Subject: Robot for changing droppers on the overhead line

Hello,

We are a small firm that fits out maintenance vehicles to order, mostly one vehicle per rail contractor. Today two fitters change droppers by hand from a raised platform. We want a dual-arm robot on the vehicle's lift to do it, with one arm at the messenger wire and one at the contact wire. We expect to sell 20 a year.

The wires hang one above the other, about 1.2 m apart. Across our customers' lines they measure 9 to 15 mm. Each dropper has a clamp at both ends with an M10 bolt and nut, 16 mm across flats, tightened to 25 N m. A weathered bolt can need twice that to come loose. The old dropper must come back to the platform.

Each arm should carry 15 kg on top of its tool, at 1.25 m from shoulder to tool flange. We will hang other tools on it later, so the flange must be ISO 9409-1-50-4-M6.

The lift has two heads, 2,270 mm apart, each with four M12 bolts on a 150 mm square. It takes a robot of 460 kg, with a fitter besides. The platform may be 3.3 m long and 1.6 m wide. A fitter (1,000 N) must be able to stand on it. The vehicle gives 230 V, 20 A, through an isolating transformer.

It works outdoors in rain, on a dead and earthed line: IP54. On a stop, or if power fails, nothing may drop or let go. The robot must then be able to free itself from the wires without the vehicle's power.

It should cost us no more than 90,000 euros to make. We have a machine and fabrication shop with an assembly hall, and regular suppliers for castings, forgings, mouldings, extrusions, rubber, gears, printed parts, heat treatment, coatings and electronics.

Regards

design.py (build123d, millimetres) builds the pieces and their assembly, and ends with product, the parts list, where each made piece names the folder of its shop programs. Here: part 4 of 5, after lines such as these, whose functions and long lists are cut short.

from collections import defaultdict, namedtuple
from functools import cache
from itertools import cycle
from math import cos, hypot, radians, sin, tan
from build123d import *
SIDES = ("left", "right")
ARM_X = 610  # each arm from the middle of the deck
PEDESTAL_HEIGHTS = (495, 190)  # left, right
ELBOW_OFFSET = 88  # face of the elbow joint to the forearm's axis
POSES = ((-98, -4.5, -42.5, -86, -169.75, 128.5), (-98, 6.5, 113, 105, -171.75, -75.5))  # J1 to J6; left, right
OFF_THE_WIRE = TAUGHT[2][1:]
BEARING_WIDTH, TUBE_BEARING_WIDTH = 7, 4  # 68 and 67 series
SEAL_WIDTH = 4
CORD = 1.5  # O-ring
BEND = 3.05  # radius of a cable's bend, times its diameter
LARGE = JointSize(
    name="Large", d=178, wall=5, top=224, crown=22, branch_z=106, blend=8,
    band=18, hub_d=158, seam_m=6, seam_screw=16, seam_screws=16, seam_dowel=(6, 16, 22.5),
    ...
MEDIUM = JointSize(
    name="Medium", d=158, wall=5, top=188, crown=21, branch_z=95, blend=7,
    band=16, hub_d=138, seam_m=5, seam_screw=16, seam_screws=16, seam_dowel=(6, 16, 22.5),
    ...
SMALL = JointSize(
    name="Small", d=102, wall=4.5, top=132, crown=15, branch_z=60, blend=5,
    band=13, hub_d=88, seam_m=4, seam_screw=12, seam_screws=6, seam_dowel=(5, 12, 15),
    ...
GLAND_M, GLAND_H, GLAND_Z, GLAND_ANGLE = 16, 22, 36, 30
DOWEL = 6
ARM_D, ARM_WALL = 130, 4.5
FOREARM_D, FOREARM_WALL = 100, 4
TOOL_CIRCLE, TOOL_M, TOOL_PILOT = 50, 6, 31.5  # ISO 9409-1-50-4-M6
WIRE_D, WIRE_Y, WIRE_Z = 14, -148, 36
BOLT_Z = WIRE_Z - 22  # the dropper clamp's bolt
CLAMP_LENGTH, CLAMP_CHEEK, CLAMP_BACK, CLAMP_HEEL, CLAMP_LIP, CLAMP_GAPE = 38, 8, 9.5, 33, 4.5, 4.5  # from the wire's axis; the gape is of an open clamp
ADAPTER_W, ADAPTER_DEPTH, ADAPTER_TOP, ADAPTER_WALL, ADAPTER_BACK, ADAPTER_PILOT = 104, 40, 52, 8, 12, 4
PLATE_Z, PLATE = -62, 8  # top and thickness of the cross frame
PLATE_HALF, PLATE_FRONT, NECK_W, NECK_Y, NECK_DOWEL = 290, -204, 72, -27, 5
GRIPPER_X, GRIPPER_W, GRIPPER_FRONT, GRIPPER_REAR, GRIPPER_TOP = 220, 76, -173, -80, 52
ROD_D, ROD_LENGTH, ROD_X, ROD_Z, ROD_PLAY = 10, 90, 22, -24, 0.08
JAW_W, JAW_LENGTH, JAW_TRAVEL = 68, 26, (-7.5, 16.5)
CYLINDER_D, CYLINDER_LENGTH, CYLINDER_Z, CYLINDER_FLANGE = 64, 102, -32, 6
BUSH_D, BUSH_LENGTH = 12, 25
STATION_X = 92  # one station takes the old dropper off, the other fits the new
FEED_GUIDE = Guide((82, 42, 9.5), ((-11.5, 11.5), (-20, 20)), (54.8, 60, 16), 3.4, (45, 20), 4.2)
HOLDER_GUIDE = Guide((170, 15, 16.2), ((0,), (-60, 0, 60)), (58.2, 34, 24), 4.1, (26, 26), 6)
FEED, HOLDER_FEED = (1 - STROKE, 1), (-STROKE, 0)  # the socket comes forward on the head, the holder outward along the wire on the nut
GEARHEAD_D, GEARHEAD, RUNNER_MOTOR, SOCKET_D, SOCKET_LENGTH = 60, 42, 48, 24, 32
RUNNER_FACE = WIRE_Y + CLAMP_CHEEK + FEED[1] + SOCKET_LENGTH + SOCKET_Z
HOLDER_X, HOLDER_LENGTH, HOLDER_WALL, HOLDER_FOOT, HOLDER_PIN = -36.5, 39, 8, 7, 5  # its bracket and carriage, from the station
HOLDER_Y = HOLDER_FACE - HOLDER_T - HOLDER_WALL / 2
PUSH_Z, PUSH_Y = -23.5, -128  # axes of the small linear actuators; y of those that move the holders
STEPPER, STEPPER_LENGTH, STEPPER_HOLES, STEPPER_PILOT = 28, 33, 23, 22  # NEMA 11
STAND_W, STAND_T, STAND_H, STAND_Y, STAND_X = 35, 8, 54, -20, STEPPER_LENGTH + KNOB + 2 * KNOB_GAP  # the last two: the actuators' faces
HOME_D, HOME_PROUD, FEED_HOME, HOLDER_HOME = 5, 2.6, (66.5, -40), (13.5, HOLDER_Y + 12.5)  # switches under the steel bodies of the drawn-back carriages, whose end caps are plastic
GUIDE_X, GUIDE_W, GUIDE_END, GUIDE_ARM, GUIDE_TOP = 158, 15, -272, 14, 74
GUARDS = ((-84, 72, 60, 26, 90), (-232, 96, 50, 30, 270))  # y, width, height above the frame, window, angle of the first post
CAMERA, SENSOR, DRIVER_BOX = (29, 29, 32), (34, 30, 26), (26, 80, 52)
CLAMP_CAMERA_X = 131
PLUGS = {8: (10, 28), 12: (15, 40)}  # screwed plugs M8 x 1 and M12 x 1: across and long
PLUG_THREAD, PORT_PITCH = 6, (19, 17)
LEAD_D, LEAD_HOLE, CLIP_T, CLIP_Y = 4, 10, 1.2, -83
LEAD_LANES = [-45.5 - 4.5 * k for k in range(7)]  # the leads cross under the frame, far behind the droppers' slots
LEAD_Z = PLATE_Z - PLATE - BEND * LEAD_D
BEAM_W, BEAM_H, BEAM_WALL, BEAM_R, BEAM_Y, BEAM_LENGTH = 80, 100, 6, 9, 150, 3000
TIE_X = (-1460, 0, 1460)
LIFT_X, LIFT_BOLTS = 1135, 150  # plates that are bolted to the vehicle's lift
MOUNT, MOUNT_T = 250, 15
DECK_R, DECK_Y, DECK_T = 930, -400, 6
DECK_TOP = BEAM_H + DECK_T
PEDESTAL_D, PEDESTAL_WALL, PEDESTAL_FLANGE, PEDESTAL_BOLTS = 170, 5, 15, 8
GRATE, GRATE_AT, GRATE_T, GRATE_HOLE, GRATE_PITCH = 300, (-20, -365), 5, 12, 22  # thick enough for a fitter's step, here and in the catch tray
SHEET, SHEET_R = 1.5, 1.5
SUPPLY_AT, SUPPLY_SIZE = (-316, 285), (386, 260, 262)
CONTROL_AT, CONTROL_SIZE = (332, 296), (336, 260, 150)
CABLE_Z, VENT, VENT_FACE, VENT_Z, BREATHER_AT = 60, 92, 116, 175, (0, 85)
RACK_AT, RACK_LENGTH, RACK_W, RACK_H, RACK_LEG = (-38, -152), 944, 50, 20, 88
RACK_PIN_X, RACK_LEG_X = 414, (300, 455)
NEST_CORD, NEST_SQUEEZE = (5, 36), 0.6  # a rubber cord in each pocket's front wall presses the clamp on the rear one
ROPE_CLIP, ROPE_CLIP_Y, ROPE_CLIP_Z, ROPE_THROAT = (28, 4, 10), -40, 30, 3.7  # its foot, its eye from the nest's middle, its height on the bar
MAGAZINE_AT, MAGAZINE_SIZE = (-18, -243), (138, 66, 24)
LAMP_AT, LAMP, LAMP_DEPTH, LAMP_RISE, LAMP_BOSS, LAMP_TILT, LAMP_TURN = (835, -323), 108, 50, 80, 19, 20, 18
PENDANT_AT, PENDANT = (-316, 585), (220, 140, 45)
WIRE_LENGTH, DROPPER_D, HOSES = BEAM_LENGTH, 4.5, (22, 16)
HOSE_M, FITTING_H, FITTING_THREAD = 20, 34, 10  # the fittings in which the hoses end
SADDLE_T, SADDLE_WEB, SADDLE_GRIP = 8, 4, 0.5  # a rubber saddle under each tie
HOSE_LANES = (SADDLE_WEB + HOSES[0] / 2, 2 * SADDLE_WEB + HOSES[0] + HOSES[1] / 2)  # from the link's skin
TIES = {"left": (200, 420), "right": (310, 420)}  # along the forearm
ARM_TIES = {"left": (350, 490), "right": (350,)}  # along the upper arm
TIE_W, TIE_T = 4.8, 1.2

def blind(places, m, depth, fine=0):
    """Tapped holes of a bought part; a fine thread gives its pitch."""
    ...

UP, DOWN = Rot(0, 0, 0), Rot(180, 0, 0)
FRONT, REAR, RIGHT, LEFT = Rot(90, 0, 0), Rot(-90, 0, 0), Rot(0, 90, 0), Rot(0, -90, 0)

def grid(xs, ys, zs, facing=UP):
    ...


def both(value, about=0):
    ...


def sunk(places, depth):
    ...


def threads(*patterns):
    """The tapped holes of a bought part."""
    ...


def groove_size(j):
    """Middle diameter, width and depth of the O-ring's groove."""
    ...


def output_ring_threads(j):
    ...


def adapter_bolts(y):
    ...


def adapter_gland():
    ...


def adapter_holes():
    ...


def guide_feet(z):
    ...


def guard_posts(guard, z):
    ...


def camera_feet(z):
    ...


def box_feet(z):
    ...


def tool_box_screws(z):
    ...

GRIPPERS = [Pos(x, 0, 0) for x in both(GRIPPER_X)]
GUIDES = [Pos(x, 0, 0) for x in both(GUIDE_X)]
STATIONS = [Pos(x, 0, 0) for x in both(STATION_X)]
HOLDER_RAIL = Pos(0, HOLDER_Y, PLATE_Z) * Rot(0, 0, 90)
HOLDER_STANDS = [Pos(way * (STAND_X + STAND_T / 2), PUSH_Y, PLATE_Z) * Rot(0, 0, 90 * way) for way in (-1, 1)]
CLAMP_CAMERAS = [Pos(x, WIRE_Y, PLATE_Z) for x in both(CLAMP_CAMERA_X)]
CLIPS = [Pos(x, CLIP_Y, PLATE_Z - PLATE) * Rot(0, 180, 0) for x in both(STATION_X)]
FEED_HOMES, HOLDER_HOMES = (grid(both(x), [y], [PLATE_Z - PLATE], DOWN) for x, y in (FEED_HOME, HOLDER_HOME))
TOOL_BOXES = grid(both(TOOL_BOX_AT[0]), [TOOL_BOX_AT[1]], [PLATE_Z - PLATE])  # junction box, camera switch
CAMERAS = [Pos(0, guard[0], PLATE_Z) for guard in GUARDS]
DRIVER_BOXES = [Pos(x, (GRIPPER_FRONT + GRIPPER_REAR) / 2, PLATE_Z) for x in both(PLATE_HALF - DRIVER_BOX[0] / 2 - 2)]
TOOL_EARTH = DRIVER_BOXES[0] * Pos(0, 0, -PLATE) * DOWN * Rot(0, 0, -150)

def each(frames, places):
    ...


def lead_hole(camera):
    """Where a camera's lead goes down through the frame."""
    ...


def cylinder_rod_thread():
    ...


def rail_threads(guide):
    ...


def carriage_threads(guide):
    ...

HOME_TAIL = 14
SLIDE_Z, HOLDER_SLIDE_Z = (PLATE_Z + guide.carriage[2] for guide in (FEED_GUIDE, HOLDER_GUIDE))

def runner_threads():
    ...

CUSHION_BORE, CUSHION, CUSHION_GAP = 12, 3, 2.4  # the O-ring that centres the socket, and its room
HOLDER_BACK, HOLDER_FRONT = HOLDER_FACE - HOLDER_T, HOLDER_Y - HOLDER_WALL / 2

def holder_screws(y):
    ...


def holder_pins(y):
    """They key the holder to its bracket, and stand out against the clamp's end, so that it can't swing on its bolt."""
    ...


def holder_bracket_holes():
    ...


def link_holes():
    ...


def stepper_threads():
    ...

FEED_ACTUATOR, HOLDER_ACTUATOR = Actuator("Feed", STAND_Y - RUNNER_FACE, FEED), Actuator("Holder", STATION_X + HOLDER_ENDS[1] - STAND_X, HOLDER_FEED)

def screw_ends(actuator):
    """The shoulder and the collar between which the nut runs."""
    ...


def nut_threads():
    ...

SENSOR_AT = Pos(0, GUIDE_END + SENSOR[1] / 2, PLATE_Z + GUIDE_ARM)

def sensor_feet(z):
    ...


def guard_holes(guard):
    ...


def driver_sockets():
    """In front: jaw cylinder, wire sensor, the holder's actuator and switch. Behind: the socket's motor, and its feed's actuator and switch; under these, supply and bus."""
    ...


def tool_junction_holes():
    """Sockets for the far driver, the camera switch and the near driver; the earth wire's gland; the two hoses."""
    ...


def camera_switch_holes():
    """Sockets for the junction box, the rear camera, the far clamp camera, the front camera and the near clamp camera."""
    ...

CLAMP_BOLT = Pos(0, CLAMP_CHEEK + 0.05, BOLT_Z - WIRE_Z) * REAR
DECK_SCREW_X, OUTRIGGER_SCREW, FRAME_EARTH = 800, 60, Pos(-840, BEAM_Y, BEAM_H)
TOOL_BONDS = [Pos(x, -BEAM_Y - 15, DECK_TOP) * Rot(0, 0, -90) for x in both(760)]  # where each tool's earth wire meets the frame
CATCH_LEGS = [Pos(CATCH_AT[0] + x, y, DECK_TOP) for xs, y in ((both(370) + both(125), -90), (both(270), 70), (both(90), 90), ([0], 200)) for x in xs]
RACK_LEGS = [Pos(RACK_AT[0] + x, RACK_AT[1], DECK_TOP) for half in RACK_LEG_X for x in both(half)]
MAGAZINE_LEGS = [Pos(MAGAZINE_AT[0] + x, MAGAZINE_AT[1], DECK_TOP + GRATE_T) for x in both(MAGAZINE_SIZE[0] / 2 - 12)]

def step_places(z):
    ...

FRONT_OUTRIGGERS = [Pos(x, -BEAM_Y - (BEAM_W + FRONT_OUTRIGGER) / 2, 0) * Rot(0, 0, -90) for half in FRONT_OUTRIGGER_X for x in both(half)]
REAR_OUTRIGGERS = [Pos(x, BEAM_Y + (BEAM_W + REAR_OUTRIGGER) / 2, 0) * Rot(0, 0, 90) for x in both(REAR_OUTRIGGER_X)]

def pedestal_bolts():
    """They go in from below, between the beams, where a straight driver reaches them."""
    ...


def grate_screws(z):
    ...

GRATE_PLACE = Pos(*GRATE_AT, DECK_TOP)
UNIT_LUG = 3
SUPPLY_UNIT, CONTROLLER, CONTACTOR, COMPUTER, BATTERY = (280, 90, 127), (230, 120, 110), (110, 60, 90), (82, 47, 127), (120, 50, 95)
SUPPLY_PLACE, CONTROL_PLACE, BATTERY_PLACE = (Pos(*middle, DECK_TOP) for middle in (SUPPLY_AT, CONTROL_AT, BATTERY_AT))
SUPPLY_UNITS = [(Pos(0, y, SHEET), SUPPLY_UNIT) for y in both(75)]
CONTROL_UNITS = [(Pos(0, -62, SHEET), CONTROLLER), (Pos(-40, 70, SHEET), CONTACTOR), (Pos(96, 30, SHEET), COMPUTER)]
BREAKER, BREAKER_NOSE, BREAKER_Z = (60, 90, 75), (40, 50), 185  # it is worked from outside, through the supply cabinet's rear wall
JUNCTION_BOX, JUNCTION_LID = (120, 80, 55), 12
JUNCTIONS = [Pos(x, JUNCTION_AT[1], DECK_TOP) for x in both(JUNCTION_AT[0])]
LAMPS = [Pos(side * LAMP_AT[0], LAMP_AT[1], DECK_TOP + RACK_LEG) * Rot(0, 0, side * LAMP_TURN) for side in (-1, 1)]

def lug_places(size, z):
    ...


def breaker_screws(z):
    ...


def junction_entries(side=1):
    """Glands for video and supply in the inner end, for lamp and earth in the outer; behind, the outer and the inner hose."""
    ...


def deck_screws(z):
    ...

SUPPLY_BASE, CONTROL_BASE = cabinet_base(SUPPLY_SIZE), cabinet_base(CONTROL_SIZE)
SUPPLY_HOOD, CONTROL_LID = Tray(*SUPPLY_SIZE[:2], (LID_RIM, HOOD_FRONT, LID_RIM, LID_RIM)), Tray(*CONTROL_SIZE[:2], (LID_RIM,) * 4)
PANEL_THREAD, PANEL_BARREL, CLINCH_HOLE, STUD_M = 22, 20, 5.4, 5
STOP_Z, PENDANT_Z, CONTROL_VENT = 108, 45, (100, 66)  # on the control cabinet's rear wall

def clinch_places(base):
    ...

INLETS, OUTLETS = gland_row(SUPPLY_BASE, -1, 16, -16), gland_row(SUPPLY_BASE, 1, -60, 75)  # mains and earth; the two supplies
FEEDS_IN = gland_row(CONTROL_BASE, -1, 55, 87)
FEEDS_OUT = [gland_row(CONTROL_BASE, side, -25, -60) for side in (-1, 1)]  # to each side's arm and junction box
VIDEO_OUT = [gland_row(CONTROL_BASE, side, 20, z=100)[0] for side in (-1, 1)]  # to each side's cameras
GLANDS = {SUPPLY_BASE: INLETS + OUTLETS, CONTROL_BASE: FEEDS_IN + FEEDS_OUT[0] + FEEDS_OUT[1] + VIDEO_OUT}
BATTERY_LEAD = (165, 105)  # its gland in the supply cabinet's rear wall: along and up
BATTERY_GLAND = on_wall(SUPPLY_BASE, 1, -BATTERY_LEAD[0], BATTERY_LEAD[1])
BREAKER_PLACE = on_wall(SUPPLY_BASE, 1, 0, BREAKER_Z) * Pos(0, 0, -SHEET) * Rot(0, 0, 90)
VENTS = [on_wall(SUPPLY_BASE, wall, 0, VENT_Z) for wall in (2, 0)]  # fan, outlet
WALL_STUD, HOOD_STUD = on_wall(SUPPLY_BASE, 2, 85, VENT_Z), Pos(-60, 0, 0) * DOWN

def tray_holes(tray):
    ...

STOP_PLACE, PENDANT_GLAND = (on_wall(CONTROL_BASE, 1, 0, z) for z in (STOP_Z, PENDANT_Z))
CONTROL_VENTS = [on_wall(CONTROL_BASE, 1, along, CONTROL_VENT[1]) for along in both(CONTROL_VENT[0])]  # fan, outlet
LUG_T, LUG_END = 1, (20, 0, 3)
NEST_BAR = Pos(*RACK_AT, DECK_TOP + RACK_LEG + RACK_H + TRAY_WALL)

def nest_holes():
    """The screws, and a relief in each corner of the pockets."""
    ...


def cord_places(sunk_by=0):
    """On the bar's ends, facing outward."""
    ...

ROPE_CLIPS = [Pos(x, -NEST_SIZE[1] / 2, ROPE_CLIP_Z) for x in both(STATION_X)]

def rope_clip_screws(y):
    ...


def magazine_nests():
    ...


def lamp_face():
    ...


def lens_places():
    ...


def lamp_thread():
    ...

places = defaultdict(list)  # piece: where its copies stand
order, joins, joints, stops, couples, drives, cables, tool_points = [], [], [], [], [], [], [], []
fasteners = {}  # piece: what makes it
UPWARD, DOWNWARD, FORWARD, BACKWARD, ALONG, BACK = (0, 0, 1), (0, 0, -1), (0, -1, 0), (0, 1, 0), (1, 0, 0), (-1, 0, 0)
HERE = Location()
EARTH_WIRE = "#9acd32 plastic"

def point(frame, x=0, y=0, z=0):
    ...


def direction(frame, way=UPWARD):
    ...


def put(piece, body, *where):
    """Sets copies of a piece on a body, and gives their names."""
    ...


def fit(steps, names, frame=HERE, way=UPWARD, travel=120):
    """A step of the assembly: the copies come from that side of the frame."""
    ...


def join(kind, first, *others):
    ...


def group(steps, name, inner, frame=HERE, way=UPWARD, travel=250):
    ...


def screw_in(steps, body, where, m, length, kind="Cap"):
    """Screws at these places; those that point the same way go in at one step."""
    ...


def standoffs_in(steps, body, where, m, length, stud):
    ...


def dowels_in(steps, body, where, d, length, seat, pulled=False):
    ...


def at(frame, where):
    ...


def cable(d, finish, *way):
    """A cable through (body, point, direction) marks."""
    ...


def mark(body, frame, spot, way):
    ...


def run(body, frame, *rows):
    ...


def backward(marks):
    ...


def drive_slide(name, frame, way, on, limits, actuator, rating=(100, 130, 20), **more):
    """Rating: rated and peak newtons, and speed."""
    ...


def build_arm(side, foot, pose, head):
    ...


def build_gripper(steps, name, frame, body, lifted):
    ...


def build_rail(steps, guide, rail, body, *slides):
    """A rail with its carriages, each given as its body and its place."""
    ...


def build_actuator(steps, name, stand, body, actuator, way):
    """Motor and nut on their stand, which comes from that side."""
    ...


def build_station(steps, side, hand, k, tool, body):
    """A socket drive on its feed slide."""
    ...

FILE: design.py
def turned_over(tool, way, about, turn):
    """The frame of a holder's piece; on the tool's left half it is turned over about that point."""
    return tool * Pos(way * STATION_X, 0, 0) * (HERE if way > 0 else Pos(about) * turn * Pos(about).inverse())


def build_holder(steps, name, way, stand, tool, body):
    """A nut holder with an actuator of its own; it comes along the wire from the tool's middle, and leaves the dropper's slot free."""
    bracket, fork = turned_over(tool, way, (0, HOLDER_Y, 0), Rot(0, 0, 180)), turned_over(tool, way, (0, 0, BOLT_Z), Rot(0, 180, 0))
    actuator, unit = build_actuator(steps, name, stand, body, HOLDER_ACTUATOR, UPWARD), []
    fit(steps, put("Holder bracket", name, bracket), tool)
    screw_in(steps, name, at(bracket, holder_bracket_holes()[0].places), 4, 12)
    holder = fit(unit, put("Clamp holder", name, fork))
    dowels_in(unit, name, at(fork, sunk(holder_pins(HOLDER_FRONT), 30)), HOLDER_PIN, 30, holder)
    group(steps, f"{name} fork", unit, tool, BACKWARD, 12)
    screw_in(steps, name, at(fork, holder_screws(HOLDER_FRONT)), 5, 16)
    drive_slide(name, fork * Pos(HOLDER_X, HOLDER_Y, BOLT_Z + way * (HOLDER_SLIDE_Z - BOLT_Z)), ALONG, body, HOLDER_FEED, actuator)


def link_holder(steps, name, way, tool):
    """The link goes on after the socket's drive, whose screws are driven past its place."""
    link = turned_over(tool, way, (0, 0, PUSH_Z), Rot(0, 180, 0))
    fit(steps, put("Holder link", name, link), link, ALONG, 10)
    for holes, m, length in zip(link_holes(), (4, 3), (16, 10)):
        screw_in(steps, name, at(link, holes.places), m, length, "Button")


def load_clamp(steps, side, hand, k, tool):
    """The work in a station. A new clamp is shut on the wire; an old one stands open, and is carried by socket and holder. Gives the clamp, and its dropper's end."""
    station = tool * STATIONS[k] * Pos(0, WIRE_Y, WIRE_Z)
    owner, bolt = "platform" if hand == "new" else f"{side} tool", f"{side} {hand} bolt"
    clamp = put("Dropper clamp" if hand == "new" else "Open dropper clamp", owner, station)
    fit(steps, clamp + put("Clamp bolt", bolt, station * CLAMP_BOLT), tool, ALONG if k else BACK, 30)
    joints.append({"name": bolt, "type": "hinge", "on": owner, "moves": bolt, "at": point(station * CLAMP_BOLT), "axis": direction(tool, FORWARD), "after": {f"{side} {hand} feed": FEED[0]}})
    return clamp, run(owner, station, (0, 0, -CLAMP_HEEL, DOWNWARD), (0, 0, PLATE_Z - WIRE_Z - 40, DOWNWARD))


def hands(side):
    """The stations along the tool's x. The right tool is turned over, so both meet the same dropper."""
    return ("old", "new") if side == "left" else ("new", "old")


def build_tool(side, tool, body, flange):
    """Gives the old and the new clamp that it works on."""
    steps, holders = [], [f"{side} {hand} holder" for hand in hands(side)]
    fit(steps, put("Cross frame", body, tool))
    build_rail(steps, HOLDER_GUIDE, tool * HOLDER_RAIL, body, *[(name, tool * Pos(way * (STATION_X + HOLDER_X), 0, 0) * HOLDER_RAIL) for name, way in zip(holders, (-1, 1))])
    for name, way, stand in zip(holders, (-1, 1), HOLDER_STANDS):
        build_holder(steps, name, way, tool * stand, tool, body)
    clamps = {hand: load_clamp(steps, side, hand, k, tool) for k, hand in enumerate(hands(side))}
    for k, hand in enumerate(hands(side)):
        build_station(steps, side, hand, k, tool, body)
    for name, way in zip(holders, (-1, 1)):
        link_holder(steps, name, way, tool)
    lifted = {f"{side} J{k + 1}": angle for k, angle in enumerate(OFF_THE_WIRE[SIDES.index(side)])}
    for guide in at(tool, GUIDES):
        fit(steps, put("Wire guide", body, guide), tool)
        screw_in(steps, body, at(guide, guide_feet(PLATE_Z - PLATE)), 5, 16)
        fit(steps, put("Wire sensor", body, guide * SENSOR_AT), tool)
        screw_in(steps, body, at(guide * SENSOR_AT, sensor_feet(-GUIDE_ARM)), 4, 20)
    for k, gripper in enumerate(at(tool, GRIPPERS)):
        build_gripper(steps, f"{side} jaw {k + 1}", gripper, body, lifted)
    # The two cameras in the middle find wire and dropper on the way in; one beside each station sees its clamp, socket and holder.
    for piece, cameras in (("Camera", CAMERAS), ("Clamp camera", CLAMP_CAMERAS)):
        fit(steps, put(piece, body, *at(tool, cameras)), tool)
        screw_in(steps, body, at(tool, each(cameras, camera_feet(-PLATE))), 3, 12)
    for guard, camera, piece in zip(GUARDS, at(tool, CAMERAS), ("Rear camera guard", "Front camera guard")):
        standoffs_in(steps, body, at(tool, guard_posts(guard, PLATE_Z)), 4, guard[2], 7)
        fit(steps, put(piece, body, camera * Pos(0, 0, guard[2])), tool)
        screw_in(steps, body, at(camera * Pos(0, 0, guard[2]), guard_holes(guard)), 4, 12)
    for box in at(tool, DRIVER_BOXES):
        fit(steps, put("Tool driver", body, box), tool)
        screw_in(steps, body, at(box, box_feet(-PLATE)), 4, 16)
    for piece, box in zip(("Tool junction box", "Camera switch"), at(tool, TOOL_BOXES)):
        fit(steps, put(piece, body, box), tool, DOWNWARD, 30)
        screw_in(steps, body, at(box, tool_box_screws(PLATE)), 4, 16)
    for box, holes in zip(at(tool, DRIVER_BOXES + TOOL_BOXES), (driver_sockets(), driver_sockets(), tool_junction_holes()[1:], camera_switch_holes()[1:])):
        fill_ports(steps, body, box, holes)
    fit(steps, put("Home switch", body, *at(tool, FEED_HOMES + HOLDER_HOMES)), tool, DOWNWARD, 15)
    fit(steps, put("Lead clip", body, *at(tool, CLIPS)), tool, DOWNWARD, 30)
    screw_in(steps, body, at(tool, sunk(CLIPS, -CLIP_T)), 4, 8)
    earth_lug(steps, body, tool * TOOL_EARTH, 8)

    dowels_in(order, body, [tool * Pos(0, 8, TOOL_CIRCLE / 2) * FRONT], DOWEL, 16, flange)
    adapter = fit(order, put("Wrist adapter", body, tool), tool, FORWARD, 30)
    screw_in(order, body, at(tool, adapter_bolts(-ADAPTER_BACK)), TOOL_M, 20)
    fit(order, put("Cable gland", body, tool * adapter_gland()), tool, FORWARD, 30)
    group(order, f"{side} tool", steps, tool, FORWARD, 60)
    screws, dowels = adapter_holes()[2:]
    dowels_in(order, body, at(tool, sunk(dowels.places, 16)), NECK_DOWEL, 16, adapter)
    screw_in(order, body, at(tool, screws.places), 5, 16)
    tool_points.append({"on": flange[0], "at": point(tool), "payload_kg": 15})  # the arm's rating, counted on top of the tool
    return clamps


def earth_lug(steps, body, place, length):
    """A lug under a screw of its own, on a face that is left bare."""
    fit(steps, put("Earth lug", body, place), place, travel=30)
    screw_in(steps, body, sunk([place], -LUG_T), 5, length, "Button")
    return place


def fill_ports(steps, body, box, patterns):
    """The plugs, glands and hose fittings of a box."""
    for holes in patterns:
        for place, hose in zip(at(box, holes.places), cycle(HOSES)):
            piece = {GLAND_M: "Cable gland", HOSE_M: f"Hose fitting {hose}"}.get(holes.tap, f"Plug M{holes.tap}")
            fit(steps, put(piece, body, place), place, travel=FITTING_THREAD + 2)


def leaving(body, box, holes):
    """The marks at which cables leave those plugs, glands or fittings."""
    ends = (8, FITTING_H) if holes.tap == HOSE_M else (0, GLAND_H) if holes.tap == GLAND_M else PLUGS[holes.tap][1:]
    return [run(body, place, *[(0, 0, z, UPWARD) for z in ends]) for place in at(box, holes.places)]


def through_gland(place):
    """Out of a cabinet."""
    return run("platform", place, (0, 0, -8, UPWARD), (0, 0, GLAND_H, UPWARD))


def deck_run(*rows):
    return run("platform", HERE, *[(x, y, DECK_TOP + z, way) for x, y, z, way in rows])


def controller_out(k, feed):
    """From the controller's left (0) or right (1) end out of the cabinet: the arm's cable (0) or the junction box's (1)."""
    gland = CONTROL_PLACE * FEEDS_OUT[k][feed]
    return run("platform", gland, (0, 0, (CONTROLLER[0] - CONTROL_BASE.length) / 2, UPWARD)) + through_gland(gland)


def supply_way(side):
    if side == "right":
        return [*controller_out(1, 0), *deck_run((690, 255, 130, (1, -0.6, 0.5)), (765, 135, 220, (-0.3, -1, 0.3)))]
    return [*controller_out(0, 0), *deck_run((50, 215, 30, (-1, -1.3, -0.5)), (-30, 125, 10, (-1, -0.4, 0)), (-150, 112, 8, BACK), (-320, 110, 12, (-1, 0, 0.2)), (-425, 110, 190, (-0.1, 0, 1)), (-445, 95, 450, (-0.3, 0, 1)))]


def wire_platform(lugs):
    """Mains by the breaker to the supplies, their outputs to contactor and controller, the earth wires, and the feeds of junction boxes, cameras and lamps."""
    controller, contactor, computer = (CONTROL_PLACE * spot for spot, size in CONTROL_UNITS)
    level, (mains, earth) = CABLE_Z - SHEET, at(SUPPLY_PLACE, INLETS)
    flank, back, top = BREAKER[0] / 2, BREAKER_PLACE.position.Y - BREAKER[2], SHEET + SUPPLY_UNIT[2]

    def in_supply(*rows):
        return run("platform", SUPPLY_PLACE, *rows)

    cable(10, "black rubber", *in_supply((-flank, 66, 178, BACK), (-95, 16, 120, (-0.3, -0.2, -1))), *through_gland(mains), *run("platform", mains, (DECK_TOP + CABLE_Z - 10, 0, 230, ALONG)))
    wall, hood, frame, *bonds = (run("platform", lug, (*LUG_END, BACK)) for lug in lugs)
    cable(4, EARTH_WIRE, *in_supply((-20, back, 155, FORWARD), (-60, -16, 110, (-0.7, 0, -1))), *through_gland(earth), *deck_run((-640, 230, 6, (-1, -0.4, 0))), *frame)
    cable(4, EARTH_WIRE, *in_supply((-20, back, 200, FORWARD), (-85, -40, 180, (-1, -1, -0.1)), (-135, -50, 178, (-1, 0.2, 0))), *wall)
    cable(4, EARTH_WIRE, *in_supply((20, back, 200, FORWARD), (70, 0, 160, ALONG), (110, 0, 205, UPWARD)), *hood)  # slack, to lift the hood
    cable(7, "black rubber", *in_supply((8, back, 165, FORWARD), (8, -20, 165, FORWARD), (8, -55, top, DOWNWARD)))
    cable(7, "black rubber", *in_supply((flank, 75, 165, ALONG), (flank + 36, 75, top, DOWNWARD)))
    for outlet, inlet in zip(at(SUPPLY_PLACE, OUTLETS), at(CONTROL_PLACE, FEEDS_IN)):
        inside = contactor.position.X - CONTACTOR[0] / 2 - inlet.position.X
        cable(10, "orange plastic", *run("platform", outlet, (0, 0, (SUPPLY_UNIT[0] - SUPPLY_BASE.length) / 2, UPWARD)), *through_gland(outlet),
              *backward(through_gland(inlet)), *run("platform", inlet, (0, 0, -inside, DOWNWARD)))
    for d, finish, x in ((10, "orange plastic", -39), (10, "orange plastic", -13), (7, "red plastic", 13), (5, "grey plastic", 39)):
        cable(d, finish, *run("platform", contactor, (x, -CONTACTOR[1] / 2, level, FORWARD)), *run("platform", controller, (x - 40, CONTROLLER[1] / 2, level, FORWARD)))
    cable(5, "yellow plastic", *run("platform", CONTROL_PLACE * STOP_PLACE, (0, 0, -PANEL_BARREL, DOWNWARD)), *run("platform", contactor, (40, 22, CONTACTOR[2], DOWNWARD)))
    cable(8, "yellow plastic", *run("platform", contactor, (40, CONTACTOR[1] / 2, PENDANT_Z - SHEET, BACKWARD)), *through_gland(CONTROL_PLACE * PENDANT_GLAND),
          *run("platform", HERE, (CONTROL_AT[0] - 60, PENDANT_AT[1] - 30, 40, (-1, 0.3, -0.6)), (0, PENDANT_AT[1], 5, BACK), (PENDANT_AT[0] + PENDANT[0] / 2, PENDANT_AT[1], 20, BACK)))
    cable(4, "grey plastic", *run("platform", controller, (42, CONTROLLER[1] / 2, 40, BACKWARD), (42, CONTROLLER[1] / 2 + 52, 40, BACKWARD)), *run("platform", CONTROL_PLACE * CONTROL_VENTS[0], (25, 38, -43, UPWARD)))
    for finish, z in (("grey plastic", 62), ("blue plastic", 76)):  # the vision computer's supply, and its link to the controller
        cable(5, finish, *run("platform", controller, (28, CONTROLLER[1] / 2, z, BACKWARD)), *run("platform", computer, (-COMPUTER[0] / 2, 0, z, ALONG)))
    cable(5, "red plastic", *in_supply((SUPPLY_UNIT[0] / 2, 95, BATTERY_LEAD[1], ALONG)), *through_gland(SUPPLY_PLACE * BATTERY_GLAND),
          *run("platform", BATTERY_PLACE, (105, 20, 85, (0.3, 0, -1)), (BATTERY[0] / 2, 10, 55, BACK)))
    cable(4, "grey plastic", *in_supply((-115, 65, top, UPWARD)), *run("platform", SUPPLY_PLACE * VENTS[0], (0, -25, -43, UPWARD)))
    # Supply and bus, and beside them the video lead, to each junction box
    feeds = (((80, 190, 25, (-0.5, -1, -0.5)), (15, 95, 6, (-0.7, -1, 0)), (-150, 20, 5, (-1, -0.25, 0)), (-425, -55, 5, (-0.7, -1, 0)), (-455, -190, 8, (-0.3, -1, 0.1))),
             ((560, 190, 40, (0, -1, -0.4)), (470, 110, 18, (-0.5, -1, 0)), (460, -170, 5, (0.2, -1, 0))))
    videos = (((85, 270, 95, (0, -1, -0.2)), (92, 170, 40, (-0.2, -1, -0.6)), (25, 80, 5, (-0.8, -1, 0)), (-150, 8, 4, (-1, -0.25, 0)), (-413, -60, 4, (-0.7, -1, 0)), (-445, -215, 6, (-0.2, -1, 0.1))),
              ((578, 250, 85, (0, -1, -0.3)), (530, 165, 55, (-1, -0.5, -0.2)), (458, 105, 22, (-0.4, -1, -0.2)), (448, -190, 4, (0.1, -1, 0))))
    for k, (side, box, lamp, bond) in enumerate(zip((-1, 1), JUNCTIONS, LAMPS, bonds)):
        video, feed, light, earth = leaving("platform", box, junction_entries(side)[0])
        gland = CONTROL_PLACE * VIDEO_OUT[k]
        cable(8, "black rubber", *controller_out(k, 1), *deck_run(*feeds[k]), *backward(feed))
        cable(6, "black rubber", *run("platform", gland, (0, 0, COMPUTER[0] / 2 - side * (gland.position.X - computer.position.X), UPWARD)), *through_gland(gland), *deck_run(*videos[k]), *backward(video))
        cable(4, EARTH_WIRE, *earth, *bond)
        cable(5, "black rubber", *light, *run("platform", lamp * lamp_face(), (0, 40, -LAMP_DEPTH, UPWARD)))


def clamp_hoses(body, link, link_d, seats, tie):
    """A saddle and a tie at each seat, whose x runs along the link and whose y points at the hoses. Gives each hose's marks."""
    saddles = fit(order, put("Hose saddle", body, *[seat * Pos(-SADDLE_T / 2, link_d / 2, 0) * RIGHT for seat in seats]), seats[0], BACKWARD, 30)
    ties = put(tie, body, *seats)
    order.append({"put": ties, "in_place": "tied"})
    join("tie", ties, link)
    joins.extend([*pair, "tie"] for pair in zip(ties, saddles))
    return [[mark(body, seat, (0, link_d / 2 + lane, 0), ALONG) for seat in seats] for lane in HOSE_LANES]

def lay_hoses(side, links, frames, forearm, tool, tubes):
    """The tool's supply and earth in one hose, its bus and video lead in the other. Each is gripped by a fitting at both ends and by every saddle.
    Between these a loop lets the shoulder turn, a second lets the elbow go from straight to folded on the hoses' side, and one of 1.15 m lets the wrist turn."""
    k = SIDES.index(side)
    inner = 2 * k - 1
    # Points over the deck, on the upper arm before and after its ties, and on the tool
    loops = {"left": ((((-738, -110, 29, (-1, 0.4, 0)), (-950, -40, 130, (0, 0.3, 1)), (-860, -35, 420, (0.5, -0.3, 1))), ((150, 75, 18, (1, -0.6, 0.1)),), ((575, -2, -52, (0.2, -0.4, -1)),),
                       ((-54, 259, -41, (1, 0.3, -0.5)), (-7, 373, -228, (0.1, 0.5, -1)), (-10, 290, -400, (-0.2, -1, -0.2)), (-120, 175, -315, (-0.7, -0.1, 1)), (-200, 135, -135, (-0.3, -0.8, 1)))),
                      (((-693, -131, 79, (-1, 0.2, 0.8)), (-810, -70, 250, UPWARD), (-785, -70, 650, (0, -0.2, 1))), ((160, 50, -5, (1, -0.5, 0.1)),), ((571, -36, -130, (0.2, -1, -0.8)),),
                       ((-56, 243, -59, (1, 0.3, -0.5)), (-31, 357, -227, (0.1, 0.5, -1)), (-35, 275, -385, (-0.3, -1, 0)), (-170, 175, -305, (-0.6, -0.2, 1)), (-250, 130, -125, (-0.3, -0.8, 1))))),
             "right": ((((720, -123, 112, (0.4, -0.2, 1)),), ((150, -112, 10, (1, 0.2, 0)),), ((566, -8, -103, (0.4, 0, -1)), (533, 80, -201, (-0.6, 1, 0.3))),
                        ((-135, 290, -120, (0.3, 1, -0.2)), (-120, 410, -125, (-0.1, 1, 0.3)), (-103, 531, -12, (0, -0.1, 1)), (-87, 403, 92, (0.1, -1, -0.1)), (-88, 220, 50, (-0.3, -1, -0.5)), (-192, 114, -75, (-0.5, -1, -0.6)))),
                       (((538, -127, 85, (-1, 0.2, 0.8)), (450, -105, 330, (-0.1, 0.1, 1))), ((200, 115, 0, (1, -0.4, 0)),), ((525, -30, -92, (0.4, 0, -1)), (516, 89, -222, (-0.6, 1, 0.3))),
                        ((-125, 262, -99, (0.7, 1, -0.2)), (-120, 395, -100, (0.2, 1, 0.2)), (-122, 505, -12, UPWARD), (-107, 390, 84, (0.1, -1, -0.1)), (-112, 220, 46, (-0.4, -1, -0.5)), (-228, 109, -74, (-0.6, -1, -0.6)))))}[side]
    upper = clamp_hoses(links[2], tubes[0], ARM_D, [frames[1] * Pos(x, 0, LARGE.branch_z) * REAR for x in ARM_TIES[side]], "Long cable tie")
    lower = clamp_hoses(links[3], tubes[1], FOREARM_D, [forearm * Pos(x, 0, -ELBOW_OFFSET) * (UP if inner > 0 else DOWN) for x in TIES[side]], "Cable tie")
    starts, ends = leaving("platform", JUNCTIONS[k], junction_entries(inner)[1]), leaving(links[6], tool * TOOL_BOXES[0], tool_junction_holes()[3])
    for n, (deck, shoulder, elbow, wrist) in enumerate(loops):
        cable(HOSES[n], "black rubber", *starts[n], *deck_run(*deck), *run(links[2], frames[1], *shoulder), *upper[n], *run(links[2], frames[1], *elbow), *lower[n],
              *run(links[6], tool, *wrist), *backward(ends[n]))


def wire_tool(side, tool, body):
    """Leads from the junction box to both drivers and the camera switch, from that to the cameras, and from each driver to the motors and sensors of its half.
    None lies near a dropper: they pass the clips behind the slots."""
    driver, front = DRIVER_BOXES[1].position.X, DRIVER_BOXES[1].position.Y - DRIVER_BOX[1] / 2 - PLUGS[8][1]
    nose, bend, low = GRIPPER_FRONT - CYLINDER_LENGTH - 14, BEND * LEAD_D, LEAD_Z - PORT_PITCH[1]
    junction, switch = at(tool, TOOL_BOXES)

    def half(way, *rows, on=body):
        return run(on, tool, *[(way * x, y, z, (way * u, v, w)) for x, y, z, (u, v, w) in rows])

    def clip(way, lane, heading=BACK):
        return half(way, *[(STATION_X + 7 * step * heading[0], LEAD_LANES[lane], LEAD_Z, heading) for step in (-1, 1)])

    def up_to(camera):
        return run(body, tool * lead_hole(camera), (0, 0, -PLATE, UPWARD), (0, 0, CAMERA[2] / 2 - bend, UPWARD), (0, -bend, CAMERA[2] / 2, FORWARD))

    def into(home):
        return run(body, tool * home, (0, 0, HOME_TAIL, DOWNWARD))

    supplies = []
    for k, (way, hand) in enumerate(zip((-1, 1), hands(side))):
        small, (supply,) = (leaving(body, tool * DRIVER_BOXES[k], holes) for holes in driver_sockets())
        (jaw, holder), (sensor, holder_home) = (small[0:2], small[2:4])[::way]
        motor, (feed, feed_home) = small[4], small[5:][::way]
        supplies.append(backward(supply))
        cable(5, "black rubber", *jaw, *half(way, (driver - 6.5, nose + 5, CYLINDER_Z, FORWARD), ((driver + GRIPPER_X) / 2 - 3, nose - 26, CYLINDER_Z, BACK), (GRIPPER_X, nose, CYLINDER_Z, BACKWARD)))
        cable(LEAD_D, "grey plastic", *sensor, *half(way, (driver + 14, front - 36, -62, (0, -0.5, -1)), (driver - 50, -250, LEAD_Z, (-1, -0.4, 0)), (GUIDE_X + 16, GUIDE_END - 24, -56, (-0.6, -0.2, 1)),
                                                    (GUIDE_X, GUIDE_END, PLATE_Z + GUIDE_ARM + 16, BACKWARD)))
        cable(LEAD_D, "orange plastic", *holder, *half(way, (driver - 6.5, front - 17, -65, DOWNWARD), (driver - 6.5, front, LEAD_Z, BACKWARD), (driver - 55, -100, LEAD_Z, BACK), (160, -96, LEAD_Z, (-1, 0.3, 0))),
              *clip(way, 5), *half(way, (52, -84, PLATE_Z - 4, (-0.5, -0.5, 1)), (36, -100, PUSH_Z - 8, (-0.2, -1, 1)), (34, PUSH_Y + STEPPER / 2, PUSH_Z - 2, FORWARD)))
        cable(3, "grey plastic", *holder_home, *half(way, (driver + 6.5, front - 17, -65, DOWNWARD), (driver + 6.5, front, LEAD_Z - 6, BACKWARD), (driver - 62, -128, LEAD_Z - 6, (-1, 0.5, 0)), (155, -100, LEAD_Z, (-1, 0.35, 0))),
              *clip(way, 6), *half(way, (45, -120, LEAD_Z - 8, (-0.6, -1, -0.2)), (HOLDER_HOME[0] + 8, HOLDER_HOME[1] + 9, low, (-0.8, -1, 0))), *into(HOLDER_HOMES[k]))
        cable(LEAD_D, "black rubber", *motor, *half(way, (200, -10, 10, (-1, 0.2, 0.3))), *half(way, (STATION_X + 21, RUNNER_FACE + GEARHEAD + RUNNER_MOTOR - 6, BOLT_Z, BACK), on=f"{side} {hand} feed"))
        cable(LEAD_D, "red plastic", *feed, *half(way, (200, -18, -34, (-1, 0.3, 0.1)), (STATION_X + STEPPER / 2, STAND_Y + 20, PUSH_Z, BACK)))
        cable(3, "grey plastic", *feed_home, *half(way, (200, -8, -44, (-1, 0.15, -0.1)), (115, -2, -66, (-1, 0, -0.7)), (FEED_HOME[0] + 10, FEED_HOME[1] + 9, low, (-1, -0.9, 0))), *into(FEED_HOMES[k]))

    (far, video, near), (earth,) = (leaving(body, junction, holes) for holes in tool_junction_holes()[1:3])
    uplink, rear_camera, far_camera, front_camera, near_camera = leaving(body, switch, camera_switch_holes()[1])
    cable(5, "black rubber", *near, *half(-1, (driver + 52, -18, -72, (0, 1, 0.5)), (driver + 22, -2, -56, (-1, -0.3, 0.2))), *supplies[0])
    cable(5, "black rubber", *far, *clip(-1, 0), *clip(1, 0, ALONG), *half(1, (150, -14, LEAD_Z + 4, (1, 0.6, 0.1)), (235, 0, -68, (1, 0.1, 0.2)), (driver - 6, -22, -55, (0.6, -1, 0.2))), *supplies[1])
    cable(LEAD_D, EARTH_WIRE, *earth, *half(-1, (driver + 36, -88, LEAD_Z - 4, FORWARD)), *run(body, tool * TOOL_EARTH, (*LUG_END, BACK)))
    cable(LEAD_D, "black rubber", *video, *backward(uplink))
    cable(LEAD_D, "black rubber", *rear_camera, *clip(1, 4), *half(1, (42, -72, PLATE_Z - 4, (-0.5, -0.2, 1)), (CAMERA[0] / 2, GUARDS[0][0] + 6, PLATE_Z + CAMERA[2] / 2, BACK)))
    cable(LEAD_D, "black rubber", *front_camera, *clip(1, 3), *half(1, (24, -100, LEAD_Z, FORWARD), (24, -165, LEAD_Z - 3, FORWARD), (bend * 0.8, lead_hole(CAMERAS[1]).position.Y + bend * 0.8, LEAD_Z - 3, (-1, -1, 0))), *up_to(CAMERAS[1]))
    under = (CLAMP_CAMERA_X, lead_hole(CLAMP_CAMERAS[1]).position.Y + 20, low + 6, FORWARD)
    cable(LEAD_D, "black rubber", *near_camera, *half(1, under), *up_to(CLAMP_CAMERAS[1]))
    cable(LEAD_D, "black rubber", *far_camera, *half(1, (118, -47, LEAD_Z - 9, (-1, -0.7, 0.4))), *clip(1, 2), *clip(-1, 2, ALONG), *half(-1, under), *up_to(CLAMP_CAMERAS[0]))


def panel_in(steps, piece, where, nut="Gland nut"):
    for place in where:
        fit(steps, put(piece, "platform", place), place, travel=40)
        fit(steps, put(nut, "platform", place), place, DOWNWARD, 12 if nut == "Gland nut" else 25)


def earth_point(steps, outside, sheet, turn):
    """A stud that is flush with the outer face, with one lug under its nut. Gives the lug's place."""
    stud = outside * DOWN
    lug = stud * Pos(0, 0, SHEET) * Rot(0, 0, turn)
    join("press", fit(steps, put("Earth stud", "platform", stud), stud, DOWNWARD, 20), sheet)
    fit(steps, put("Earth lug", "platform", lug), lug, travel=15)
    fit(steps, put("Earth nut", "platform", lug * Pos(0, 0, LUG_T)), lug, travel=15)
    return lug


def build_cabinet(name, place, base, size, units, walls, lid):
    """Gives the places of its earth lugs."""
    fixed, steps, lugs = "platform", [], []
    shell = fit(steps, put(f"{name} cabinet base", fixed, place))
    for turn, wall in zip((0, 180), walls):
        side = place * Rot(0, 0, turn) * Pos(0, SHEET - base.width / 2, 0) * FRONT
        sheet = fit(steps, put(f"{name} cabinet {wall}", fixed, side), side, travel=30)
        join("weld", sheet, shell)  # TIG, tight all along
    for spot in at(place, sunk(clinch_places(base), SHEET)):
        join("press", fit(steps, put("Clinch nut", fixed, spot * DOWN), spot, DOWNWARD, 10), shell)
    panel_in(steps, "Cable gland", at(place, GLANDS[base]))
    if base is SUPPLY_BASE:
        panel_in(steps, "Cable gland", [place * BATTERY_GLAND])
        lugs.append(earth_point(steps, place * WALL_STUD, shell, 90))
    else:
        panel_in(steps, "Cable gland", [place * PENDANT_GLAND])
        panel_in(steps, "Stop button", [place * STOP_PLACE], "Panel nut")
    for piece, vent in zip(("Filter fan", "Outlet filter"), at(place, VENTS if base is SUPPLY_BASE else CONTROL_VENTS)):
        join("snap", fit(steps, put(piece, fixed, vent), vent, travel=60), shell if base is SUPPLY_BASE else sheet)
    group(order, f"{name.lower()} cabinet", steps)
    for spot, unit in units:
        piece = {SUPPLY_UNIT: "Power supply", CONTROLLER: "Controller", CONTACTOR: "Safety contactor", COMPUTER: "Vision computer"}[unit]
        fit(order, put(piece, fixed, place * spot), travel=300)
        screw_in(order, fixed, at(place * spot, lug_places(unit, UNIT_LUG)), 5, 10)
    if base is SUPPLY_BASE:
        order.append({"put": put("Mains breaker", fixed, place * BREAKER_PLACE), "path": [[0, -25, 0], [0, 0, 150]]})
        screw_in(order, fixed, at(place * BREAKER_PLACE, breaker_screws(SHEET)), 4, 6, "Sealing")

    top, steps = place * Pos(0, 0, size[2]) * DOWN, []
    cover = fit(steps, put(f"{name} cabinet {'hood' if lid is SUPPLY_HOOD else 'lid'}", fixed, top))
    join("glue", fit(steps, put(f"{name} cabinet seal", fixed, top * Pos(0, 0, SHEET)), top, travel=260), cover)
    if lid is SUPPLY_HOOD:
        lugs.append(earth_point(steps, top * HOOD_STUD, cover, 0))
    else:
        panel_in(steps, "Breather", [top * Pos(*BREATHER_AT, 0) * DOWN])
    group(order, f"{name.lower()} lid", steps, travel=280)
    screw_in(order, fixed, at(top, tray_holes(lid)[0].places), 4, 6, "Sealing")
    return lugs


def build_platform():
    """Frame, deck and what stands on them. Gives the foot of each arm and the pedestal head under it."""
    fixed = "platform"
    front, rear = fit(order, put("Front beam", fixed, Pos(0, -BEAM_Y, 0))), put("Rear beam", fixed, Pos(0, BEAM_Y, 0))
    ties = fit(order, put("Tie beam", fixed, *[Pos(x, 0, 0) * Rot(0, 0, 90) for x in TIE_X]), way=BACKWARD)
    fit(order, rear, way=BACKWARD)
    join("weld", ties, front, rear)  # fillet welds, all round
    join("weld", fit(order, put("Front outrigger", fixed, *FRONT_OUTRIGGERS)), front)
    join("weld", fit(order, put("Rear outrigger", fixed, *REAR_OUTRIGGERS)), rear)
    pads = [Pos(x, 0, BEAM_H) for x in both(ARM_X)]
    join("weld", fit(order, put("Mounting pad", fixed, *pads)), front, rear)
    join("weld", fit(order, put("Lift plate", fixed, *[Pos(x, 0, 0) for x in both(LIFT_X)])), front, rear)
    fit(order, put("Step plate", fixed, Pos(0, 0, BEAM_H)))
    screw_in(order, fixed, step_places(DECK_TOP), 5, 12, "Button")
    fit(order, put("Deck", fixed, HERE))
    screw_in(order, fixed, deck_screws(DECK_TOP), 5, 12, "Button")
    fit(order, put("Perforated plate", fixed, GRATE_PLACE))
    screw_in(order, fixed, at(GRATE_PLACE, grate_screws(GRATE_T)), 5, 12, "Button")

    lugs = build_cabinet("Supply", SUPPLY_PLACE, SUPPLY_BASE, SUPPLY_SIZE, SUPPLY_UNITS, ("wall", "rear"), SUPPLY_HOOD)
    fit(order, put("Release battery", fixed, BATTERY_PLACE), way=BACKWARD)
    screw_in(order, fixed, at(BATTERY_PLACE, lug_places(BATTERY, UNIT_LUG)), 5, 10)
    build_cabinet("Control", CONTROL_PLACE, CONTROL_BASE, CONTROL_SIZE, CONTROL_UNITS, ("front", "rear"), CONTROL_LID)
    lugs += [earth_lug(order, fixed, FRAME_EARTH * Rot(0, 0, 20), 8), *[earth_lug(order, fixed, bond, 16) for bond in TOOL_BONDS]]
    fit(order, put("Pendant", fixed, Pos(*PENDANT_AT, 0)))
    wire_platform(lugs)

    rack, steps = Pos(*RACK_AT, DECK_TOP + RACK_LEG), []
    fit(steps, put("Rack rail", fixed, rack))
    fit(steps, put("Rack pin", fixed, *at(rack, grid(both(RACK_PIN_X), [0], [RACK_H]))))
    screw_in(steps, fixed, at(rack, grid(both(RACK_PIN_X), [0], [0], DOWN)), 6, 30)
    fit(steps, put("Rack tray", fixed, rack * Pos(0, 0, RACK_H)))
    bar = fit(steps, put("Nest bar", fixed, NEST_BAR))
    for place in at(NEST_BAR, cord_places(NEST_CORD[1] + 2)):
        join("glue", fit(steps, put("Nest cord", fixed, place), place, travel=NEST_CORD[1] + 5), bar)
    fit(steps, put("Rope clip", fixed, *at(NEST_BAR, ROPE_CLIPS)), way=FORWARD, travel=30)
    screw_in(steps, fixed, at(NEST_BAR, each(ROPE_CLIPS, rope_clip_screws(-ROPE_CLIP[1]))), 3, 10)
    screws = nest_holes()[0]
    screw_in(steps, fixed, at(NEST_BAR, sunk(screws.places, screws.recess[1])), 5, 50)
    fit(order, put("Leg", fixed, *RACK_LEGS, *MAGAZINE_LEGS, *sunk(LAMPS, RACK_LEG), *CATCH_LEGS))
    fit(order, put("Catch tray", fixed, Pos(0, 0, DECK_TOP + RACK_LEG)), travel=200)
    screw_in(order, fixed, sunk(CATCH_LEGS, -RACK_LEG - GRATE_T), 6, 100)
    group(order, "rack", steps)
    screw_in(order, fixed, sunk(RACK_LEGS, -RACK_LEG - RACK_H), 6, 120)
    store = Pos(*MAGAZINE_AT, DECK_TOP + GRATE_T + RACK_LEG)
    magazine = fit(order, put("Bolt magazine", fixed, store))
    screw_in(order, fixed, sunk(MAGAZINE_LEGS, -RACK_LEG - MAGAZINE_SIZE[2]), 6, 130)
    join("rests", fit(order, put("Clamp bolt", fixed, *at(store, magazine_nests())), travel=40), magazine)
    for side, lamp, box in zip((-1, 1), LAMPS, JUNCTIONS):
        fit(order, put("Lamp", fixed, lamp) + put("Lamp lens", fixed, *at(lamp * lamp_face(), lens_places())))
        screw_in(order, fixed, [lamp * Pos(0, 0, -RACK_LEG - DECK_T) * DOWN], 8, 110)
        fit(order, put("Junction box", fixed, box))
        screw_in(order, fixed, at(box, lug_places(JUNCTION_BOX, UNIT_LUG)), 5, 10)
        fill_ports(order, fixed, box, junction_entries(side))

    feet = []
    for pad, height, name in zip(pads, PEDESTAL_HEIGHTS, ("Tall", "Short")):
        place, steps = pad * Pos(0, 0, MOUNT_T), []
        foot = fit(steps, put("Pedestal foot", fixed, place))
        tube = fit(steps, put(f"{name} pedestal tube", fixed, place * Pos(0, 0, PEDESTAL_FLANGE)))
        head = fit(steps, put("Pedestal head", fixed, place * Pos(0, 0, height - PEDESTAL_FLANGE)))
        join("weld", tube, foot, head)  # fillet welds
        group(order, f"{name.lower()} pedestal", steps)
        screw_in(order, fixed, at(pad, pedestal_bolts()), 10, 30)
        feet.append((place * Pos(0, 0, height), head))
    return feet


def hang_line(arms):
    """The two wires in the jaws, and the old and the new dropper between them."""
    held = []
    for (tool, clamps), piece in zip(arms, ("Messenger wire", "Contact wire")):
        middle = tool * Pos(0, WIRE_Y, WIRE_Z)
        held += fit(order, put(piece, "platform", middle * Pos(-middle.position.X, 0, 0)), tool, ALONG, WIRE_LENGTH)
        join("clamp", clamps["new"][0], held[-1:])
    for hand in ("old", "new"):
        upper, lower = (clamps[hand][1] for tool, clamps in arms)
        cable(DROPPER_D, "copper", *upper, *backward(lower))
    return held


def copies(piece, shape):
    return [place * shape for place in places[piece]]


def lay_out():
    feet = build_platform()
    return hang_line([build_arm(side, foot, pose, head) for side, (foot, head), pose in zip(SIDES, feet, POSES)])


def made(material, finish):
    return {"material": material, "finish": finish}


def bought(name, finish, grams=None, material=None, *tapped_holes, **more):
    piece = {"bought": name, "finish": finish, "grams": grams, "material": material, "threads": threads(*tapped_holes), **more}
    return {word: value for word, value in piece.items() if value}


ALUMINIUM, EXTRUDED, CASTING = "aluminium 6061-T6", "aluminium 6063-T6", "aluminium A356"
STEEL, SHEET_STEEL, SHAFT_STEEL, BRONZE, RUBBER = "mild steel S235", "steel DC01", "alloy steel 42CrMo4", "phosphor bronze", "rubber EPDM"
STAINLESS, FOAM = "stainless steel 304", "foam"  # the foam is closed-cell EPDM
WHITE, YELLOW, GREY, BRIGHT, BLACK = "#ecebe6 paint", "#d9951c paint", "#bcbbac paint", "aluminium", "black plastic"


def joint_pieces(j):
    """What a joint of this size is built from."""
    grams = j.grams
    motor = f"frameless servo motor {j.stator_d} x {j.stack}, 48 V {j.watts} W, {j.motor_torque} N m"
    reducer = f"strain wave reducer size {j.reducer}, {j.ratio}:1, with sealed crossed roller output bearing"
    bearing = f"BEARING {j.bearing}" if j is SMALL else f"sealed ball bearing {j.bearing}, {j.journal} x {j.bearing_d} x {BEARING_WIDTH}"
    steady = f"sealed ball bearing {j.tube_bearing}, {j.tube_seat} x {j.tube_bearing_d} x {TUBE_BEARING_WIDTH}"
    brake = f"spring-applied holding brake {j.brake_torque} N m, 24 V"
    parts = {
        "motor housing": made(ALUMINIUM, BRIGHT), "end shield": made(ALUMINIUM, BRIGHT), "output hub": made(ALUMINIUM, BRIGHT), "cable tube": made(ALUMINIUM, BRIGHT),
        "rotor shaft": made(SHAFT_STEEL, "steel"), "bearing retainer": made(STAINLESS, "stainless steel"), "drive board": made("FR4", "green plastic"),
        "cap": made("PA12", "black paint"), "cap gasket": made(FOAM, "black rubber"), "band": made(RUBBER, "black rubber"),
        "stator": bought(motor, "copper", grams["stator"]), "rotor": bought(motor, "blackened steel", grams["rotor"]),
        "flexspline": bought(reducer, "steel", grams["flexspline"]), "circular spline": bought(reducer, "steel", grams["spline"]), "wave generator": bought(reducer, "steel", grams["wave"]),
        "output bearing outer ring": bought(reducer, "blackened steel", grams["outer"]),
        "output bearing inner ring": bought(reducer, "steel", grams["inner"], None, output_ring_threads(j)),
        "bearing outer ring": bought(bearing, "steel"), "bearing inner ring": bought(bearing, "steel"),
        "tube bearing outer ring": bought(steady, "steel"), "tube bearing inner ring": bought(steady, "steel"),
        "brake": bought(brake, "zinc steel", round(0.88 * grams["brake"])), "brake disc": bought(brake, "dark grey plastic", round(0.12 * grams["brake"])),
        "shaft seal": bought(f"rotary shaft seal {j.track} x {j.seal_d} x {SEAL_WIDTH}", "black rubber", None, "rubber NBR"),
        "nose seal": bought(f"rotary shaft seal {j.nose} x {j.nose_seal_d} x {SEAL_WIDTH}", "black rubber", None, "rubber NBR"),
        "wave spring": bought(f"wave spring washer for a bearing of {j.bearing_d}, {j.waves} waves", "steel", None, "spring steel", flexible=True),
        "snap ring": bought(f"snap ring SW{j.journal} for shafts", "blackened steel", None, "spring steel", flexible=True),
        "O-ring": bought(f"ORING {groove_size(j)[0] - CORD:g}x{CORD}", "black rubber", None, "rubber NBR"),
        "motor encoder ring": bought(f"magnetic encoder ring {j.motor_ring_d:g} on a hub, bore {j.journal - 4}", "dark grey plastic", j.journal // 2),
        "output encoder ring": bought(f"absolute magnetic encoder ring {j.output_ring_d:g}, bore {j.tube_seat}", "dark grey plastic", round(j.output_ring_d / 5)),
        "read head": bought(f"two-track encoder read head, 3.3 V, for rings of {j.output_ring_d:g} and {j.motor_ring_d:g}", "blue plastic", j.journal)}
    return {f"{j.name} {name}": piece for name, piece in parts.items()}


def actuator_pieces(actuator):
    unit = f"stepper linear actuator NEMA 11, 24 V 8 W, 100 N, with a self-locking lead screw Tr5 x 1 x {screw_ends(actuator)[1] + 2:g}, flanged nut and hand knob"
    return {f"{actuator.name} actuator": bought(unit, "black paint", 135, None, stepper_threads()), f"{actuator.name} nut": bought(unit, "bronze", 8, None, nut_threads())}


def barrel(d, length, pitch=1.5):
    return [{"male": True, "d": d, "pitch": pitch, "from": [0, 0, 0], "to": [0, 0, -length]}]

def all_pieces():
    cylinder = f"electric cylinder 24 V 30 W, 300 N, stroke {JAW_TRAVEL[1] - JAW_TRAVEL[0]:g}, self-locking, with hand override"
    runner = "closed-loop stepper gearmotor NEMA 17, 24 V 50 W, 0.62 N m, with a strain wave gearhead of size 17, 120:1, for 54 N m"
    guide = f"stainless linear guide MGW15C x {FEED_GUIDE.rail[0]}, rail tapped from below"
    long_guide = f"linear guide CGL15CA x {HOLDER_GUIDE.rail[0]} with two carriages, coated against rust, rail tapped from below"
    lamp, clamp = "LED work lamp 24 V 20 W", "dropper clamp with M10 bolt and nut"
    pieces = {
        **{name: made(STEEL, YELLOW) for name in ("Front beam", "Rear beam", "Tie beam", "Front outrigger", "Rear outrigger", "Mounting pad", "Lift plate")},
        **{name: made(STEEL, GREY) for name in ("Pedestal foot", "Pedestal head", "Tall pedestal tube", "Short pedestal tube")},
        "Deck": made(ALUMINIUM, GREY), "Step plate": made(ALUMINIUM, "#8f8c7a paint"), "Perforated plate": made(ALUMINIUM, BRIGHT), "Catch tray": made(ALUMINIUM, "#8c8f88 paint"),
        **{f"Supply cabinet {name}": made(SHEET_STEEL, "#9aa096 paint") for name in ("base", "wall", "rear", "hood")},
        **{f"Control cabinet {name}": made(SHEET_STEEL, "#a9aa90 paint") for name in ("base", "front", "rear", "lid")},
        **{f"{name} cabinet seal": made(FOAM, "black rubber") for name in ("Supply", "Control")},
        **{name: made(ALUMINIUM, BRIGHT) for name in ("Leg", "Rack pin", "Nest bar", "Bolt magazine")},
        **{name: made(EXTRUDED, BRIGHT) for name in ("Rack rail", "Rack tray")},
        "Nest cord": made(RUBBER, "black rubber"), "Rope clip": made("PA12", "#bcbbac plastic"), "Hose saddle": made(RUBBER, "black rubber"),
        "Power supply": bought("power supply 230 V to 48 V 1500 W (2250 W for 5 s) and 24 V 300 W, fused, with current limit and a standby battery input that feeds both outputs", "zinc steel", 3400),
        "Release battery": bought("NiMH standby battery 48 V 2 Ah in an IP65 case, with its fuse and charger", "dark grey plastic", 1500),
        "Pendant": bought("teach pendant 24 V 10 W with emergency stop, enabling switch and brake release key, on a 15 m lead", "dark grey plastic", 1200),
        "Mains breaker": bought("panel-sealed two-pole circuit breaker IP66, 230 V 20 A, with 30 mA residual current trip, test button and earth terminals", "dark grey plastic", 320,
                                None, blind(breaker_screws(0), 4, 7)),
        "Filter fan": bought("filter fan IP54, 24 V 3 W, 25 m3/h", "#bcbbac plastic", 330, "ABS"), "Outlet filter": bought("outlet filter IP54, cut-out 92", "#bcbbac plastic", 90, "ABS"),
        "Clinch nut": bought("CLINCH M4", "stainless steel"), "Earth stud": bought(f"STUD M{STUD_M}x12", "stainless steel"), "Earth nut": bought(f"ISO4032 M{STUD_M}", "stainless steel"),
        "Earth lug": bought(f"ring terminal M{STUD_M}, 6 mm2", "nickel", 2, "copper"),
        "Controller": bought("motion controller 24 V 60 W with four terminated CAN masters, Ethernet, fused outputs and a brake chopper", "dark grey paint", 2400),
        "Vision computer": bought("vision computer 24 V 25 W with three gigabit Ethernet ports, two of which power a camera switch", "dark grey paint", 900),
        "Safety contactor": bought("two-channel safety contactor 48 V 100 A and 24 V 25 A, coil 24 V, with a keyed release feed", "yellow plastic", 650),
        "Stop button": {**bought("emergency stop switch, 22 mm, two break contacts", "red plastic", 45), "threads": barrel(PANEL_THREAD, PANEL_BARREL)},
        "Breather": {**bought("membrane vent plug M16 x 1.5", BLACK, 6), "threads": barrel(GLAND_M, 8)},
        **{name: {**bought(f"lock nut M{d} x 1.5", "zinc steel"), "threads": [{"male": False, "d": d, "pitch": 1.5, "from": [0, 0, -SHEET], "to": [0, 0, -SHEET - 5]}]}
           for name, d in (("Panel nut", PANEL_THREAD), ("Gland nut", GLAND_M))},
        "Junction box": bought("junction box IP66 with terminals, fuse and Ethernet coupler", "#a8a8a2 plastic", 300, None, *junction_entries()),
        **{f"Hose fitting {d}": {**bought(f"conduit fitting IP66, M{HOSE_M} x 1.5, for a corrugated hose of {d}", BLACK, None, "PA6"), "threads": barrel(HOSE_M, FITTING_THREAD)} for d in HOSES},
        **{f"Plug M{m}": {**bought(f"moulded cable plug M{m} x 1, IP67", BLACK, m), "threads": barrel(m, PLUG_THREAD, 1)} for m in PLUGS},
        "Lamp": bought(lamp, "black paint", 750, None, lamp_thread()), "Lamp lens": bought(lamp, "#fffbe0 plastic", 12),
        "Cable gland": {**bought("cable gland M16 x 1.5", BLACK, 12), "threads": barrel(GLAND_M, 8)},
        **{name: made(CASTING, WHITE) for name in ("Base housing", "Shoulder housing", "Elbow housing", "Wrist housing", "Upper arm", "Forearm bend")},
        **{name: made(ALUMINIUM, WHITE) for name in ("Arm base", "Forearm tube", "Forearm end ring")},
        "Upper arm band": made(RUBBER, "black rubber"), "Tool flange": made(ALUMINIUM, BRIGHT),
        **{name: bought(f"cable tie {TIE_W} x {length}", "#ecebe6 plastic", None, "PA6", flexible=True) for name, length in (("Cable tie", 430), ("Long cable tie", 530))},
        "Light ring": bought("silicone status light band 48 V 1 W with bus input", "#25d9a0 plastic", 15, "silicone"),
        **{name: piece for j in (LARGE, MEDIUM, SMALL) for name, piece in joint_pieces(j).items()},
        "Wrist adapter": made(ALUMINIUM, "#55574a paint"), "Gripper body": made(ALUMINIUM, BRIGHT),
        **{name: made(ALUMINIUM, BRIGHT) for name in ("Cross frame", "Jaw", "Runner bracket", "Holder bracket", "Holder link", "Actuator stand", "Wire guide", "Rear camera guard", "Front camera guard")},
        "Jaw pad": made(BRONZE, "bronze"), "Pad shim": made(STAINLESS, "stainless steel"), "Clamp holder": made(SHAFT_STEEL, "nickel"),
        "Jaw bush": bought(f"sintered bronze bush {ROD_D} x {BUSH_D} x {BUSH_LENGTH}", "bronze", None, "sintered bronze"),
        "Jaw cylinder": bought(cylinder, "black paint", 780), "Jaw cylinder rod": bought(cylinder, "chrome", 60, None, cylinder_rod_thread()),
        "Guide rod": bought(f"hardened and ground stainless shaft {ROD_D} x {ROD_LENGTH}", "steel", 55),
        "Rail": bought(guide, "steel", 235, None, rail_threads(FEED_GUIDE)), "Carriage": bought(guide, "steel", 140, None, carriage_threads(FEED_GUIDE)),
        "Holder rail": bought(long_guide, "steel", 269, None, rail_threads(HOLDER_GUIDE)), "Holder carriage": bought(long_guide, "steel", 110, None, carriage_threads(HOLDER_GUIDE)),
        "Runner motor": bought(runner, "black paint", 400), "Runner gearhead": bought(runner, BRIGHT, 440, None, runner_threads()), "Runner shaft": bought(runner, "steel", 50),
        "Socket": bought("impact socket 16 mm, 3/8 inch drive, with a sprung ball that keeps the head", "chrome", 75),
        "Socket ring": bought(f"ORING {CUSHION_BORE}x{CUSHION}", "black rubber", None, "rubber NBR"),
        "Spring pin": bought("slotted spring pin 3 x 20", "steel", None, "spring steel"),
        **actuator_pieces(FEED_ACTUATOR), **actuator_pieces(HOLDER_ACTUATOR),
        "Home switch": {**bought(f"inductive proximity switch M{HOME_D} x 0.5, 24 V 0.2 W, range 2.5", "stainless steel", 5), "threads": barrel(HOME_D, PLATE + HOME_PROUD, 0.5)},
        "Wire sensor": bought("laser distance sensor 24 V 1 W", BRIGHT, 45, None, blind(sensor_feet(0), 4, 9)),
        "Camera": bought("GigE vision camera with ring light, PoE 48 V 4 W", "black paint", 70, None, blind(camera_feet(0), 3, 7)),
        "Clamp camera": bought("GigE vision camera with a 130 degree lens and ring light, PoE 48 V 4 W", BRIGHT, 70, None, blind(camera_feet(0), 3, 7)),
        "Lead clip": bought("cable P-clip 32 x 14", BLACK, None, "PA6"),
        "Tool driver": bought("four-axis motor driver IP65, 24 V 10 A, with CAN and sensor inputs", "#23231d paint", 190, None, blind(box_feet(0), 4, 11), *driver_sockets()),
        "Tool junction box": bought("distribution box IP66 with terminals, three M12 sockets and an Ethernet coupler", BLACK, 140, None, *tool_junction_holes()),
        "Camera switch": bought("five-port gigabit Ethernet switch IP67, PoE 48 V 3 W, which powers four cameras from its uplink", "black paint", 220, None, *camera_switch_holes()),
        "Messenger wire": bought("messenger wire, bronze 120 mm2", "copper", None, "copper", prop=True),
        "Contact wire": bought("contact wire, copper alloy 150 mm2", "#6e5a3c paint", None, "copper", prop=True),
        "Dropper clamp": bought(clamp, "brass", 80, prop=True), "Open dropper clamp": bought(clamp, "brass", 80, prop=True),
        "Clamp bolt": bought(clamp, "stainless steel", 30, prop=True),
        **fasteners}
    return {name: piece if "bought" in piece else {"folder": name.lower().replace(" ", "_"), **piece} for name, piece in pieces.items()}
